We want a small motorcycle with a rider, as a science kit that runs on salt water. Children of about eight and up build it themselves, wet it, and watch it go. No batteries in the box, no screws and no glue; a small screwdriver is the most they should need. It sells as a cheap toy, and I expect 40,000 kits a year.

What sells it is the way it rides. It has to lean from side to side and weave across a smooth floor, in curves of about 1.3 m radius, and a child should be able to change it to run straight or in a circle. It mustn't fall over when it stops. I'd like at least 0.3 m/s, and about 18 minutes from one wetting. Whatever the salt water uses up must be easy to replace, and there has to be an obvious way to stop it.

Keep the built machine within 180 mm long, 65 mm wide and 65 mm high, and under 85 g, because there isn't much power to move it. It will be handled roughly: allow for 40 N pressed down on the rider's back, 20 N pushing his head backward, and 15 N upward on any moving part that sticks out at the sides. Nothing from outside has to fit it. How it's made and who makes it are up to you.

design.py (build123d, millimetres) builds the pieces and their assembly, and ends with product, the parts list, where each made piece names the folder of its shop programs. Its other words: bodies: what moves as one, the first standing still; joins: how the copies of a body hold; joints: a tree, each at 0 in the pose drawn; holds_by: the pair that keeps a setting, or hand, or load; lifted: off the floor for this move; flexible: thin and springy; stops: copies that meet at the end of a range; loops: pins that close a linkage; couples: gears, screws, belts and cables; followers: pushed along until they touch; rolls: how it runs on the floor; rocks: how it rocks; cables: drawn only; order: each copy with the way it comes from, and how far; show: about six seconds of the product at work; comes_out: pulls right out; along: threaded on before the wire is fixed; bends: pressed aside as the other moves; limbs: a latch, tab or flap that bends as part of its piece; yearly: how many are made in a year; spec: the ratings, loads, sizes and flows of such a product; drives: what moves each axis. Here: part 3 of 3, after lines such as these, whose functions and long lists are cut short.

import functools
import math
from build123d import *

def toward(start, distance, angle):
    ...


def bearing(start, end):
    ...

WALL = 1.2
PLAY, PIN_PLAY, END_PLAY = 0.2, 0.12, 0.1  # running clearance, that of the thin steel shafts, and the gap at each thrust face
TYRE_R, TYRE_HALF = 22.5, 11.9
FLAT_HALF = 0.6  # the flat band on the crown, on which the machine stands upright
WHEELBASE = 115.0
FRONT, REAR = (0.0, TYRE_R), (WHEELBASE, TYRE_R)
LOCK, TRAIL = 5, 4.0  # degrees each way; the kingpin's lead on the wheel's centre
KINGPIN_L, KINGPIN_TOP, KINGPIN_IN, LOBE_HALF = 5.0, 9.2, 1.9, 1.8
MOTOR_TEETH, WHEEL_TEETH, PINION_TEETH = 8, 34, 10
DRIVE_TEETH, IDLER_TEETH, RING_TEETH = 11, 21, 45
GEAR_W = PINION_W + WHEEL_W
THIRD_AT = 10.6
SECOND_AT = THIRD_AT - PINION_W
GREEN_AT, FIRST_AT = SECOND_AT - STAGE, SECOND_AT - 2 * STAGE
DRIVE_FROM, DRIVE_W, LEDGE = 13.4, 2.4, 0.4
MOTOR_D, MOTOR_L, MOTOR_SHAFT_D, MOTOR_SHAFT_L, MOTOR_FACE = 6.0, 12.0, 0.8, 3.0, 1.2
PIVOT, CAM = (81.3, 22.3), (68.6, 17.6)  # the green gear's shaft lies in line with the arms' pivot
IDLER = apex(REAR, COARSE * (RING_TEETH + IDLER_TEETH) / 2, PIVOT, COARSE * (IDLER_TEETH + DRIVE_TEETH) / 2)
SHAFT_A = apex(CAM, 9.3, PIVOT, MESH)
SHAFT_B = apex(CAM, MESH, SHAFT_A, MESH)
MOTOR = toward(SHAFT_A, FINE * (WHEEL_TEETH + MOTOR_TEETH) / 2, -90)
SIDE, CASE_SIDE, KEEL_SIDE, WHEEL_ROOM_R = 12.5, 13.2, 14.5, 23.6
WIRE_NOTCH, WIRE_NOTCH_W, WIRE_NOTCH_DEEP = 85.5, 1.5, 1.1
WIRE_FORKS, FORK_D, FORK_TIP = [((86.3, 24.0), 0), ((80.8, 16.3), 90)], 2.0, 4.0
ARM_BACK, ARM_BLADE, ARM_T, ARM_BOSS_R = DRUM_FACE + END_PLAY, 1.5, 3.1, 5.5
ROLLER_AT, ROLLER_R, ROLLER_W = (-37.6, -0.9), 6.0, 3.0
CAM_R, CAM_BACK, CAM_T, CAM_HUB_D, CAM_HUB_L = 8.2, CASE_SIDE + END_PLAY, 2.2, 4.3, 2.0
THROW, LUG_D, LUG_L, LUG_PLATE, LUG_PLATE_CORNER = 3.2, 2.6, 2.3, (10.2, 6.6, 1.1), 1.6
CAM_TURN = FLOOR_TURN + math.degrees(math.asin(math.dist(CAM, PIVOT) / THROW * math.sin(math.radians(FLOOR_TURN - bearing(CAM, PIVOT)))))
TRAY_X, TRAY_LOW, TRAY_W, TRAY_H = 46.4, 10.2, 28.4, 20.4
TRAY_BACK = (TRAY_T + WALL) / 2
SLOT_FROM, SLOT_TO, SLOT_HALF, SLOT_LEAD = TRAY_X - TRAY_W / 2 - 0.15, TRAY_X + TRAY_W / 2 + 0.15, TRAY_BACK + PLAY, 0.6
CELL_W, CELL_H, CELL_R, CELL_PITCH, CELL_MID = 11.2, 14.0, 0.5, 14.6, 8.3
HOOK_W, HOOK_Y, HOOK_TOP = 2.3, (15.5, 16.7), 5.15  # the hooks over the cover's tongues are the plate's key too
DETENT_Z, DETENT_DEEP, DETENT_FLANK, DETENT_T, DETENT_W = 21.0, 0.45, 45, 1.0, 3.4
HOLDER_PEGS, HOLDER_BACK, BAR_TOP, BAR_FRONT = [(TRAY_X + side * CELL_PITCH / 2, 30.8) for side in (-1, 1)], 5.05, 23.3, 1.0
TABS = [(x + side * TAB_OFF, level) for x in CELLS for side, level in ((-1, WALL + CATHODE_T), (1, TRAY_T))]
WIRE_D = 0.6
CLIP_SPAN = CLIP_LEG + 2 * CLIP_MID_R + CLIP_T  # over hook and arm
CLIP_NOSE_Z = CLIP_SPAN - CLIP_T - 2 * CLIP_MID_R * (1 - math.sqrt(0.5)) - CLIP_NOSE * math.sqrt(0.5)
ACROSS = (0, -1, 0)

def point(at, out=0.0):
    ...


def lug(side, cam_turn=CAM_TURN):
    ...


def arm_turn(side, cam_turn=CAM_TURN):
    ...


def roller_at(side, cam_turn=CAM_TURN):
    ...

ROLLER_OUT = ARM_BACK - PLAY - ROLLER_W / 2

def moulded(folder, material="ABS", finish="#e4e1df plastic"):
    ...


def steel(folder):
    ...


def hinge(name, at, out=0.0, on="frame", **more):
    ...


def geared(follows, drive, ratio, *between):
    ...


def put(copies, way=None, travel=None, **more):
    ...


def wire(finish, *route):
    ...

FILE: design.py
def solder_point(tab):
    x, level = TABS[tab]
    return point((TRAY_X + x, TRAY_LOW + BAR_TOP - 1.3), level - CLIP_NOSE_Z + CLIP_SPAN - TRAY_BACK)


def to_motor(side):
    """A lead's way down through the notch and both forks to its terminal; the red one is side 1."""
    (upper, _), (lower, _) = WIRE_FORKS
    off, terminal = side * WIRE_D / 2, (MOTOR[0], MOTOR[1] - side * 0.7)
    return [*[(point((WIRE_NOTCH + 1.1 * off, z), WIRE_NOTCH_DEEP / 2), DOWN) for z in (34.4, 32.4)],
            (point((upper[0] + off, upper[1]), 8), (0, -0.6, -1)), (point((lower[0], lower[1] - off), 9.2), (-1, -0.3, 0)),
            (point((terminal[0] + 1.8, terminal[1]), 11.5), FORWARD), (point(terminal, MOTOR_L - MOTOR_FACE - 0.4), RIGHT)]


def bank(cam_turn):
    """How far the lower roller tips the machine over, to the left."""
    tube, across = ROLLER_W / 2, ROLLER_OUT + FLAT_HALF
    side = min((1, -1), key=lambda s: roller_at(s, cam_turn)[1])
    below = TYRE_R - roller_at(side, cam_turn)[1] + ROLLER_R - tube
    lean = math.acos((TYRE_R - tube) / math.hypot(below, across)) - math.atan2(across, below)
    return -side * max(math.degrees(lean), 0)


def driving(step):
    """The state after so many steps of the cams' turn."""
    before, lean = (bank(CAM_TURN - 360 * n / SHOW_STEPS) for n in (step - 1, step))
    at_lock = abs(lean) > (FALLS_OVER if abs(lean) > abs(before) else COMES_BACK)
    return {"rear wheel": round(360 * WHEEL_PER_CAM * step / SHOW_STEPS), "rock": round(lean, 1), "steering": math.copysign(LOCK, lean) if at_lock else 0}


LEFT, RIGHT, UP, DOWN, BACKWARD, FORWARD = (0, -1, 0), (0, 1, 0), (0, 0, 1), (0, 0, -1), (1, 0, 0), (-1, 0, 0)
SIDES = (("left", 1), ("right", -1))
STEP_DOWN = WHEEL_TEETH / PINION_TEETH
GREEN_PER_WHEEL = RING_TEETH / DRIVE_TEETH
WHEEL_PER_CAM = STEP_DOWN**3 / GREEN_PER_WHEEL
MOTOR_PER_WHEEL = GREEN_PER_WHEEL * STEP_DOWN * WHEEL_TEETH / MOTOR_TEETH
MOTOR_RPM, MOTOR_RATED, MOTOR_STALL, GEARS_PASS = 9300, 0.00005, 0.00012, 0.6  # on these cells: running speed, torques in N m, efficiency
SWING = math.degrees(math.asin(THROW / math.dist(CAM, PIVOT)))
SHOW_STEPS, SHOW_SECONDS = 24, 6
FALLS_OVER, COMES_BACK, ROCK_R = 10, 3, 26  # banks at which the steering moves; the one arc that is nearest to the tread
CLEAR_BLUE = ("PC", "clear #0446d6 plastic")
MOTOR_NAME = "coreless motor 6 x 12, shaft 0.8, 3 V 0.15 W, 15000 rpm"

product = {
    "name": "Salt-water motorcycle kit",
    "yearly": 40000,
    "pieces": {
        "Frame left": moulded("frame_left"),
        "Frame right": moulded("frame_right"),
        "Spar left": moulded("spar_left"),
        "Spar right": moulded("spar_right"),
        "Rear cover left": moulded("cover_left"),
        "Rear cover right": moulded("cover_right"),
        "Front disc": moulded("front_disc"),
        "Steering head": moulded("steering_head"),
        "Kingpin": steel("kingpin"),
        "Knuckle": moulded("knuckle", "acetal (POM)"),
        "Hub ring": moulded("hub_ring", "acetal (POM)"),
        "Front rim": moulded("front_rim"),
        "Front web": moulded("front_web", *CLEAR_BLUE),
        "Rear wheel half": moulded("rear_half"),
        "Tyre": moulded("tyre", "TPE", "#27343b rubber"),
        "Axle": steel("axle"),
        "Gear shaft": steel("gear_shaft"),
        "Green shaft": steel("green_shaft"),
        "Idler pin": steel("idler_pin"),
        "Hex shaft": steel("hex_shaft"),
        "Motor can": {"bought": MOTOR_NAME, "material": "steel, nickel plated", "finish": "nickel", "grams": 1.4},
        "Motor shaft": {"bought": MOTOR_NAME, "material": "stainless steel", "finish": "steel", "grams": 0.05},
        "Yellow pinion": moulded("motor_pinion", "acetal (POM)", "yellow plastic"),
        "Orange gear": moulded("orange_gear", "acetal (POM)", "orange plastic"),
        "Green gear": moulded("green_gear", "acetal (POM)", "green plastic"),
        "Blue gear": moulded("blue_gear", "acetal (POM)", "blue plastic"),
        "Drive pinion": moulded("drive_pinion", "acetal (POM)"),
        "Idler": moulded("idler", "acetal (POM)"),
        "Cam": moulded("cam", *CLEAR_BLUE),
        "Lug plate": moulded("lug_plate", *CLEAR_BLUE),
        "Swing arm left": moulded("swing_arm_left", "nylon (PA66-GF30)"),  # ABS rails would break on the lug
        "Swing arm right": moulded("swing_arm_right", "nylon (PA66-GF30)"),
        "Roller": moulded("roller", *CLEAR_BLUE),
        "Cap": moulded("cap"),
        "Pivot cap": moulded("pivot_cap"),
        "Cell tray": moulded("cell_tray"),
        "Cell cover": moulded("cell_cover", *CLEAR_BLUE),
        "Air cathode": {"bought": "air cathode for a 1.5 V salt-water cell, refill 11 x 14 x 0.8", "material": "carbon on nickel mesh", "finish": "black", "grams": 0.2},
        "Separator": {"folder": "separator", "material": "fabric", "finish": "white fabric", "flexible": True},
        "Magnesium anode": {"bought": "magnesium anode for a 1.5 V salt-water cell, refill 10 x 13 x 0.5", "material": "magnesium AZ31", "finish": "aluminium", "grams": 0.15},
        "Contact holder": moulded("contact_holder", *CLEAR_BLUE),
        "Contact clip": {"folder": "clip", "material": "phosphor bronze", "finish": "nickel", "flexible": True},
        "Rider back": moulded("rider_back"),
        "Rider arm left": moulded("rider_arm_left"),
        "Rider arm right": moulded("rider_arm_right"),
        "Helmet left": moulded("helmet_left"),
        "Helmet right": moulded("helmet_right"),
        "Visor": moulded("visor", *CLEAR_BLUE),
    },
    "bodies": {
        "frame": ["Frame right-1", "Frame left-1"],
        "steering": ["Knuckle-1", "Kingpin-1", "Hub ring-1"],
        "front wheel": ["Front web-1", "Front rim-1", "Front rim-2", "Tyre-1"],
        "rear wheel": ["Rear wheel half-1", "Rear wheel half-2", "Tyre-2"],
        "idler": ["Idler-1"],
        "green gear": ["Green shaft-1", "Green gear-1", "Drive pinion-1"],
        "first gear": ["Orange gear-1"],
        "rotor": ["Motor shaft-1", "Yellow pinion-1"],
        "second gear": ["Orange gear-2"],
        "third gear": ["Orange gear-3"],
        "cams": ["Hex shaft-1", "Blue gear-1", "Cam-1", "Cam-2", "Lug plate-1", "Lug plate-2"],
        "left arm": ["Swing arm left-1", "Cap-1"],
        "right arm": ["Swing arm right-1", "Cap-2"],
        "left roller": ["Roller-1"],
        "right roller": ["Roller-2"],
        "cell plate": ["Cell tray-1", "Cell cover-1", *[f"{layer}-{n}" for layer in ("Air cathode", "Separator", "Magnesium anode") for n in (1, 2)]],
    },
    "joins": [
        *[[piece, "Frame right-1", "press"] for piece in ("Frame left-1", "Spar right-1", "Rear cover right-1", "Gear shaft-1", "Gear shaft-2", "Contact holder-1")],
        *[[piece, "Frame left-1", "press"] for piece in ("Spar left-1", "Rear cover left-1", "Gear shaft-1", "Gear shaft-2")],
        *[pair for n, side in ((1, "left"), (2, "right")) for pair in (
            [f"Front disc-{n}", f"Spar {side}-1", "press"],
            ["Axle-1", f"Rear cover {side}-1", "press"],
            [f"Pivot cap-{n}", f"Rear cover {side}-1", "press"],  # its neck is just tight, two ribs keep it turned, and the wings hold it in
            [f"Cap-{n}", f"Swing arm {side}-1", "press"],
            [f"Front rim-{n}", "Front web-1", "press"],
            [f"Cam-{n}", "Hex shaft-1", "press"],
            [f"Lug plate-{n}", f"Cam-{n}", "press"],
            [f"Rider arm {side}-1", "Rider back-1", "press"])],
        *[[tyre, f"{half}-{n}", "press"] for tyre, half in (("Tyre-1", "Front rim"), ("Tyre-2", "Rear wheel half")) for n in (1, 2)],
        ["Steering head-1", "Front disc-2", "press"],
        *[["Axle-2", piece, "press"] for piece in ("Steering head-1", "Front disc-1")],
        *[[piece, "Knuckle-1", "press"] for piece in ("Kingpin-1", "Hub ring-1")],
        ["Motor can-1", "Frame left-1", "snap"],  # behind the beads; the ribs press on it as well
        ["Idler pin-1", "Rear cover left-1", "press"],
        ["Rear wheel half-1", "Rear wheel half-2", "press"],
        ["Yellow pinion-1", "Motor shaft-1", "press"],
        ["Green gear-1", "Green shaft-1", "press"],
        ["Drive pinion-1", "Green shaft-1", "press"],
        ["Blue gear-1", "Hex shaft-1", "press"],  # only its three spring jaws press on the hexagon
        ["Cell cover-1", "Cell tray-1", "snap"],
        *[[f"Contact clip-{n}", "Contact holder-1", "press"] for n in range(1, 5)],  # their barbs bite in
        ["Helmet right-1", "Helmet left-1", "press"],
        ["Helmet left-1", "Rider back-1", "press"],
        ["Rider back-1", "Frame left-1", "snap"],
        ["Rider back-1", "Frame right-1", "snap"],
    ],
    "joints": [
        hinge("steering", (-TRAIL, TYRE_R + KINGPIN_TOP - KINGPIN_IN / 2), axis=UP, range=[-LOCK, LOCK], holds_by="load"),  # the machine's own weight
        hinge("front wheel", FRONT, 1.0, "steering"),
        hinge("rear wheel", REAR),
        hinge("idler", IDLER, DRIVE_FROM + DRIVE_W / 2),
        hinge("green gear", PIVOT),
        hinge("first gear", SHAFT_A, GEAR_W / 2 - FIRST_AT),
        hinge("rotor", MOTOR),
        hinge("second gear", SHAFT_A, GEAR_W / 2 - SECOND_AT),
        hinge("third gear", SHAFT_B, GEAR_W / 2 - THIRD_AT),
        hinge("cams", CAM),
        # The arms' range is that of weaving; fitted for a circle, an arm lies 3 degrees beyond one end of it
        *[hinge(f"{name} arm", PIVOT, side * (ARM_BACK + 0.7), range=[bearing(CAM, PIVOT) + end * SWING - arm_turn(side) for end in (-1, 1)]) for name, side in SIDES],
        *[hinge(f"{name} roller", roller_at(side), side * ROLLER_OUT, f"{name} arm") for name, side in SIDES],
        {"name": "cell plate", "type": "slide", "on": "frame", "moves": "cell plate", "at": point((TRAY_X, TRAY_LOW + CELL_MID)), "axis": DOWN, "range": [0, TRAY_H + 1],
         "comes_out": True, "lifted": True, "holds_by": ["detent", "Cell tray-1"]},
    ],
    "limbs": [{"name": "detent", "of": "Frame left-1", "box": [(SLOT_TO - 1, DETENT_Z - 2, -2), (SLOT_TO + 1.5, DETENT_Z + 2, SIDE - WALL - 0.3)],
               "at": point((SLOT_TO + DETENT_T / 2, DETENT_Z), SIDE - WALL - 0.3), "axis": DOWN, "range": [0, 2.7]}],
    "followers": [{"joint": "detent", "between": ["detent", "Cell tray-1"], "toward": -1}],
    "stops": [{"joint": "steering", "at": side * LOCK, "between": ["Knuckle-1", "Steering head-1"]} for side in (-1, 1)],
    "couples": [
        geared("idler", "rear wheel", -RING_TEETH / IDLER_TEETH, "Idler-1", "Rear wheel half-1"),
        geared("green gear", "idler", -IDLER_TEETH / DRIVE_TEETH, "Drive pinion-1", "Idler-1"),
        geared("first gear", "green gear", -STEP_DOWN, "Orange gear-1", "Green gear-1"),
        geared("rotor", "first gear", -WHEEL_TEETH / MOTOR_TEETH, "Yellow pinion-1", "Orange gear-1"),
        geared("second gear", "green gear", -1 / STEP_DOWN, "Orange gear-2", "Green gear-1"),
        geared("third gear", "second gear", -1 / STEP_DOWN, "Orange gear-3", "Orange gear-2"),
        geared("cams", "third gear", -1 / STEP_DOWN, "Blue gear-1", "Orange gear-3"),
    ],
    "loops": [{"between": [f"{name} arm", "cams"], "type": "slot", "at": point(lug(side), side * (CAM_BACK + CAM_T + 1)), "axis": ACROSS,
               "along": point(toward((0, 0), 1, arm_turn(side)))} for name, side in SIDES],
    "drives": [{"joint": "rear wheel", "by": ["Motor can-1", "Motor shaft-1"], "speed": round(6 * MOTOR_RPM / MOTOR_PER_WHEEL),
                "rated": round(MOTOR_RATED * MOTOR_PER_WHEEL * GEARS_PASS, 4), "peak": round(MOTOR_STALL * MOTOR_PER_WHEEL * GEARS_PASS, 4)}],
    "rolls": {"along": FORWARD, "wheels": [["front wheel", "Tyre-1"], ["rear wheel", "Tyre-2"], ["right roller", "Roller-2"]], "driven_by": "rear wheel"},
    "rocks": {"axis": BACKWARD, "centre": (WHEELBASE / 2, 0, ROCK_R), "range": [-16, 16]},
    "bends": [[f"Contact clip-{n}", piece] for n, tab in enumerate(("Air cathode-1", "Magnesium anode-1", "Air cathode-2", "Magnesium anode-2"), 1) for piece in (tab, "Cell tray-1")],

    # Supply: one rail from two magnesium-air cells in series: 3 V open, 2.3 V at the rated 0.03 A, 0.08 A stalled.
    # Cathode 1 (+), clip 1, red lead, motor, black lead, clip 4, anode 2 (-); the yellow jumper joins anode 1 (clip 2) to cathode 2 (clip 3).
    # There is no driver, sensor, fuse or switch: shorted, the cells give under 0.4 W, and pulling the cell plate opens all four contacts.
    "cables": [
        wire("red plastic", (solder_point(0), LEFT), ((38.8, -4.1, 33.2), (1, 0, 0.15)), ((44, -4, 33.8), (1, 0.1, 0.25)), ((49, -3, 35.6), (1, 0.2, 0.35)), ((57, -1.6, 38), BACKWARD),
             ((66, -0.6, 37.1), (1, 0, -0.2)), ((72, -0.5, 36.1), BACKWARD), ((77, -0.5, 36.1), BACKWARD), ((81, -1.4, 38.3), (1, -0.3, 0.8)), ((87.5, -3, 40.9), (1, -0.2, 0)),
             ((94.3, -4, 38.4), (0.1, 0, -1)), ((90.2, -2.8, 36), (-1, 0.5, 0.1)), *to_motor(1)),
        wire("black plastic", (solder_point(3), LEFT), ((57, -4.3, 33.9), UP), ((58.6, -2.9, 36.9), (1, 0.8, 0.3)), ((66, 0.5, 36.4), BACKWARD), ((72, 0.5, 36.1), BACKWARD),
             ((76.8, 0.5, 36.1), BACKWARD), ((79.8, 0.4, 39), (0.4, 0, 1)), ((83.6, 0, 41.4), BACKWARD), ((87.2, -0.2, 38.8), DOWN), *to_motor(-1)),
        wire("yellow plastic", (solder_point(1), LEFT), ((44.4, -4.3, 31.8), BACKWARD), ((48.2, -3.7, 31.8), BACKWARD), (solder_point(2), RIGHT)),
    ],
    # The motor comes with a clip on each lead, and its leads are laid in the left half's forks and notch.
    # The clips are plugged in through the hatch once the frame is shut, so no wire ties the halves together.
    "order": [
        put("Frame right-1"),
        put("Gear shaft-1, Gear shaft-2", LEFT, 30),
        {"group": "cam shaft", "steps": [put("Hex shaft-1"), put("Cam-2", RIGHT, 8)]},
        put("@cam shaft", RIGHT, 32),
        put("Blue gear-1", LEFT, 30),
        put("Orange gear-3", LEFT, 30),
        put("Orange gear-2", LEFT, 30),
        {"group": "green gear", "steps": [put("Green shaft-1"), put("Green gear-1", RIGHT, 10)]},
        put("@green gear", LEFT, 30),
        put("Orange gear-1", LEFT, 30),
        put("Contact holder-1", LEFT, 15),
        {"group": "left half", "steps": [
            {"group": "motor", "steps": [put("Motor can-1, Motor shaft-1"), put("Yellow pinion-1", RIGHT, 8)]},
            put("Frame left-1"), put("@motor", RIGHT, 22)]},
        put("@left half", LEFT, 30),
        put("Contact clip-1, Contact clip-2, Contact clip-3, Contact clip-4", UP, 15),
        put("Drive pinion-1", LEFT, 8),
        put("Rear cover right-1", RIGHT, 10),
        put("Axle-1", LEFT, 30),
        {"group": "rear wheel", "steps": [put("Rear wheel half-1"), put("Tyre-2", RIGHT, 26), put("Rear wheel half-2", RIGHT, 18)]},
        put("@rear wheel", LEFT, 35),
        {"group": "left cover", "steps": [
            {"group": "idler", "steps": [put("Idler pin-1"), put("Idler-1", LEFT, 8)]},
            put("Rear cover left-1"), put("@idler", RIGHT, 12)]},
        put("@left cover", LEFT, 12),
        put("Cam-1", LEFT, 10),
        put("Lug plate-1", LEFT, 6), put("Lug plate-2", RIGHT, 6),
        {"group": "left arm", "steps": [put("Swing arm left-1"), put("Roller-1", RIGHT, 6), put("Cap-1", RIGHT, 8)]},
        {"group": "right arm", "steps": [put("Swing arm right-1"), put("Roller-2", LEFT, 6), put("Cap-2", LEFT, 8)]},
        put("@left arm", LEFT, 10), put("Pivot cap-1", LEFT, 8, turn={"at": point(PIVOT), "axis": ACROSS, "angle": 90}),
        put("@right arm", RIGHT, 10), put("Pivot cap-2", RIGHT, 8, turn={"at": point(PIVOT), "axis": ACROSS, "angle": 90}),
        put("Spar right-1", RIGHT, 10),
        put("Front disc-2", LEFT, 35),
        {"group": "front end", "steps": [
            {"group": "knuckle", "steps": [put("Knuckle-1"), put("Kingpin-1", UP, 6)]},
            {"group": "front wheel", "steps": [put("Front rim-1"), put("Tyre-1", RIGHT, 26), put("Front rim-2", RIGHT, 16), put("Front web-1", LEFT, 18)]},
            put("Steering head-1"), put("@knuckle", path=[(0, 0, -KINGPIN_IN - PLAY), (-18, 0, 0)]), put("Axle-2", LEFT, 20),
            put("@front wheel", LEFT, 30), put("Hub ring-1", LEFT, 12)]},
        put("@front end", LEFT, 30),
        put("Front disc-1", LEFT, 12),
        put("Spar left-1", LEFT, 10),
        {"group": "rider", "steps": [
            {"group": "helmet", "steps": [put("Helmet left-1"), put("Visor-1", RIGHT, 12), put("Helmet right-1", RIGHT, 12)]},
            put("Rider back-1"), put("@helmet", UP, 10), put("Rider arm left-1", LEFT, 8), put("Rider arm right-1", RIGHT, 8)]},
        put("@rider", UP, 30),
        {"group": "cell plate", "steps": [
            put("Cell tray-1"), *[put(f"{layer}-1, {layer}-2", LEFT, 6) for layer in ("Air cathode", "Separator", "Magnesium anode")],
            put("Cell cover-1", path=[(0, 0, -2), (0, -8, 0)], turn={"at": point((TRAY_X, TRAY_LOW + HOOK_Y[0]), TRAY_BACK), "axis": FORWARD, "angle": 9})]},
        put("@cell plate", DOWN, TRAY_H + 3),
    ],
    "show": [{"move": driving(step), "seconds": SHOW_SECONDS / SHOW_STEPS, "steady": True} for step in range(1, SHOW_STEPS + 1)],
    "spec": {"size": [160, 58.6, 55.4], "grams": 70, "volts": 3, "watts": 0.07, "run_hours": 0.3,
             "loads": [{"on": "Rider back-1", "newtons": 40, "way": DOWN}, {"on": "Roller-2", "newtons": 15, "way": UP}, {"on": "Helmet left-1", "newtons": 20, "way": BACKWARD}]},
}
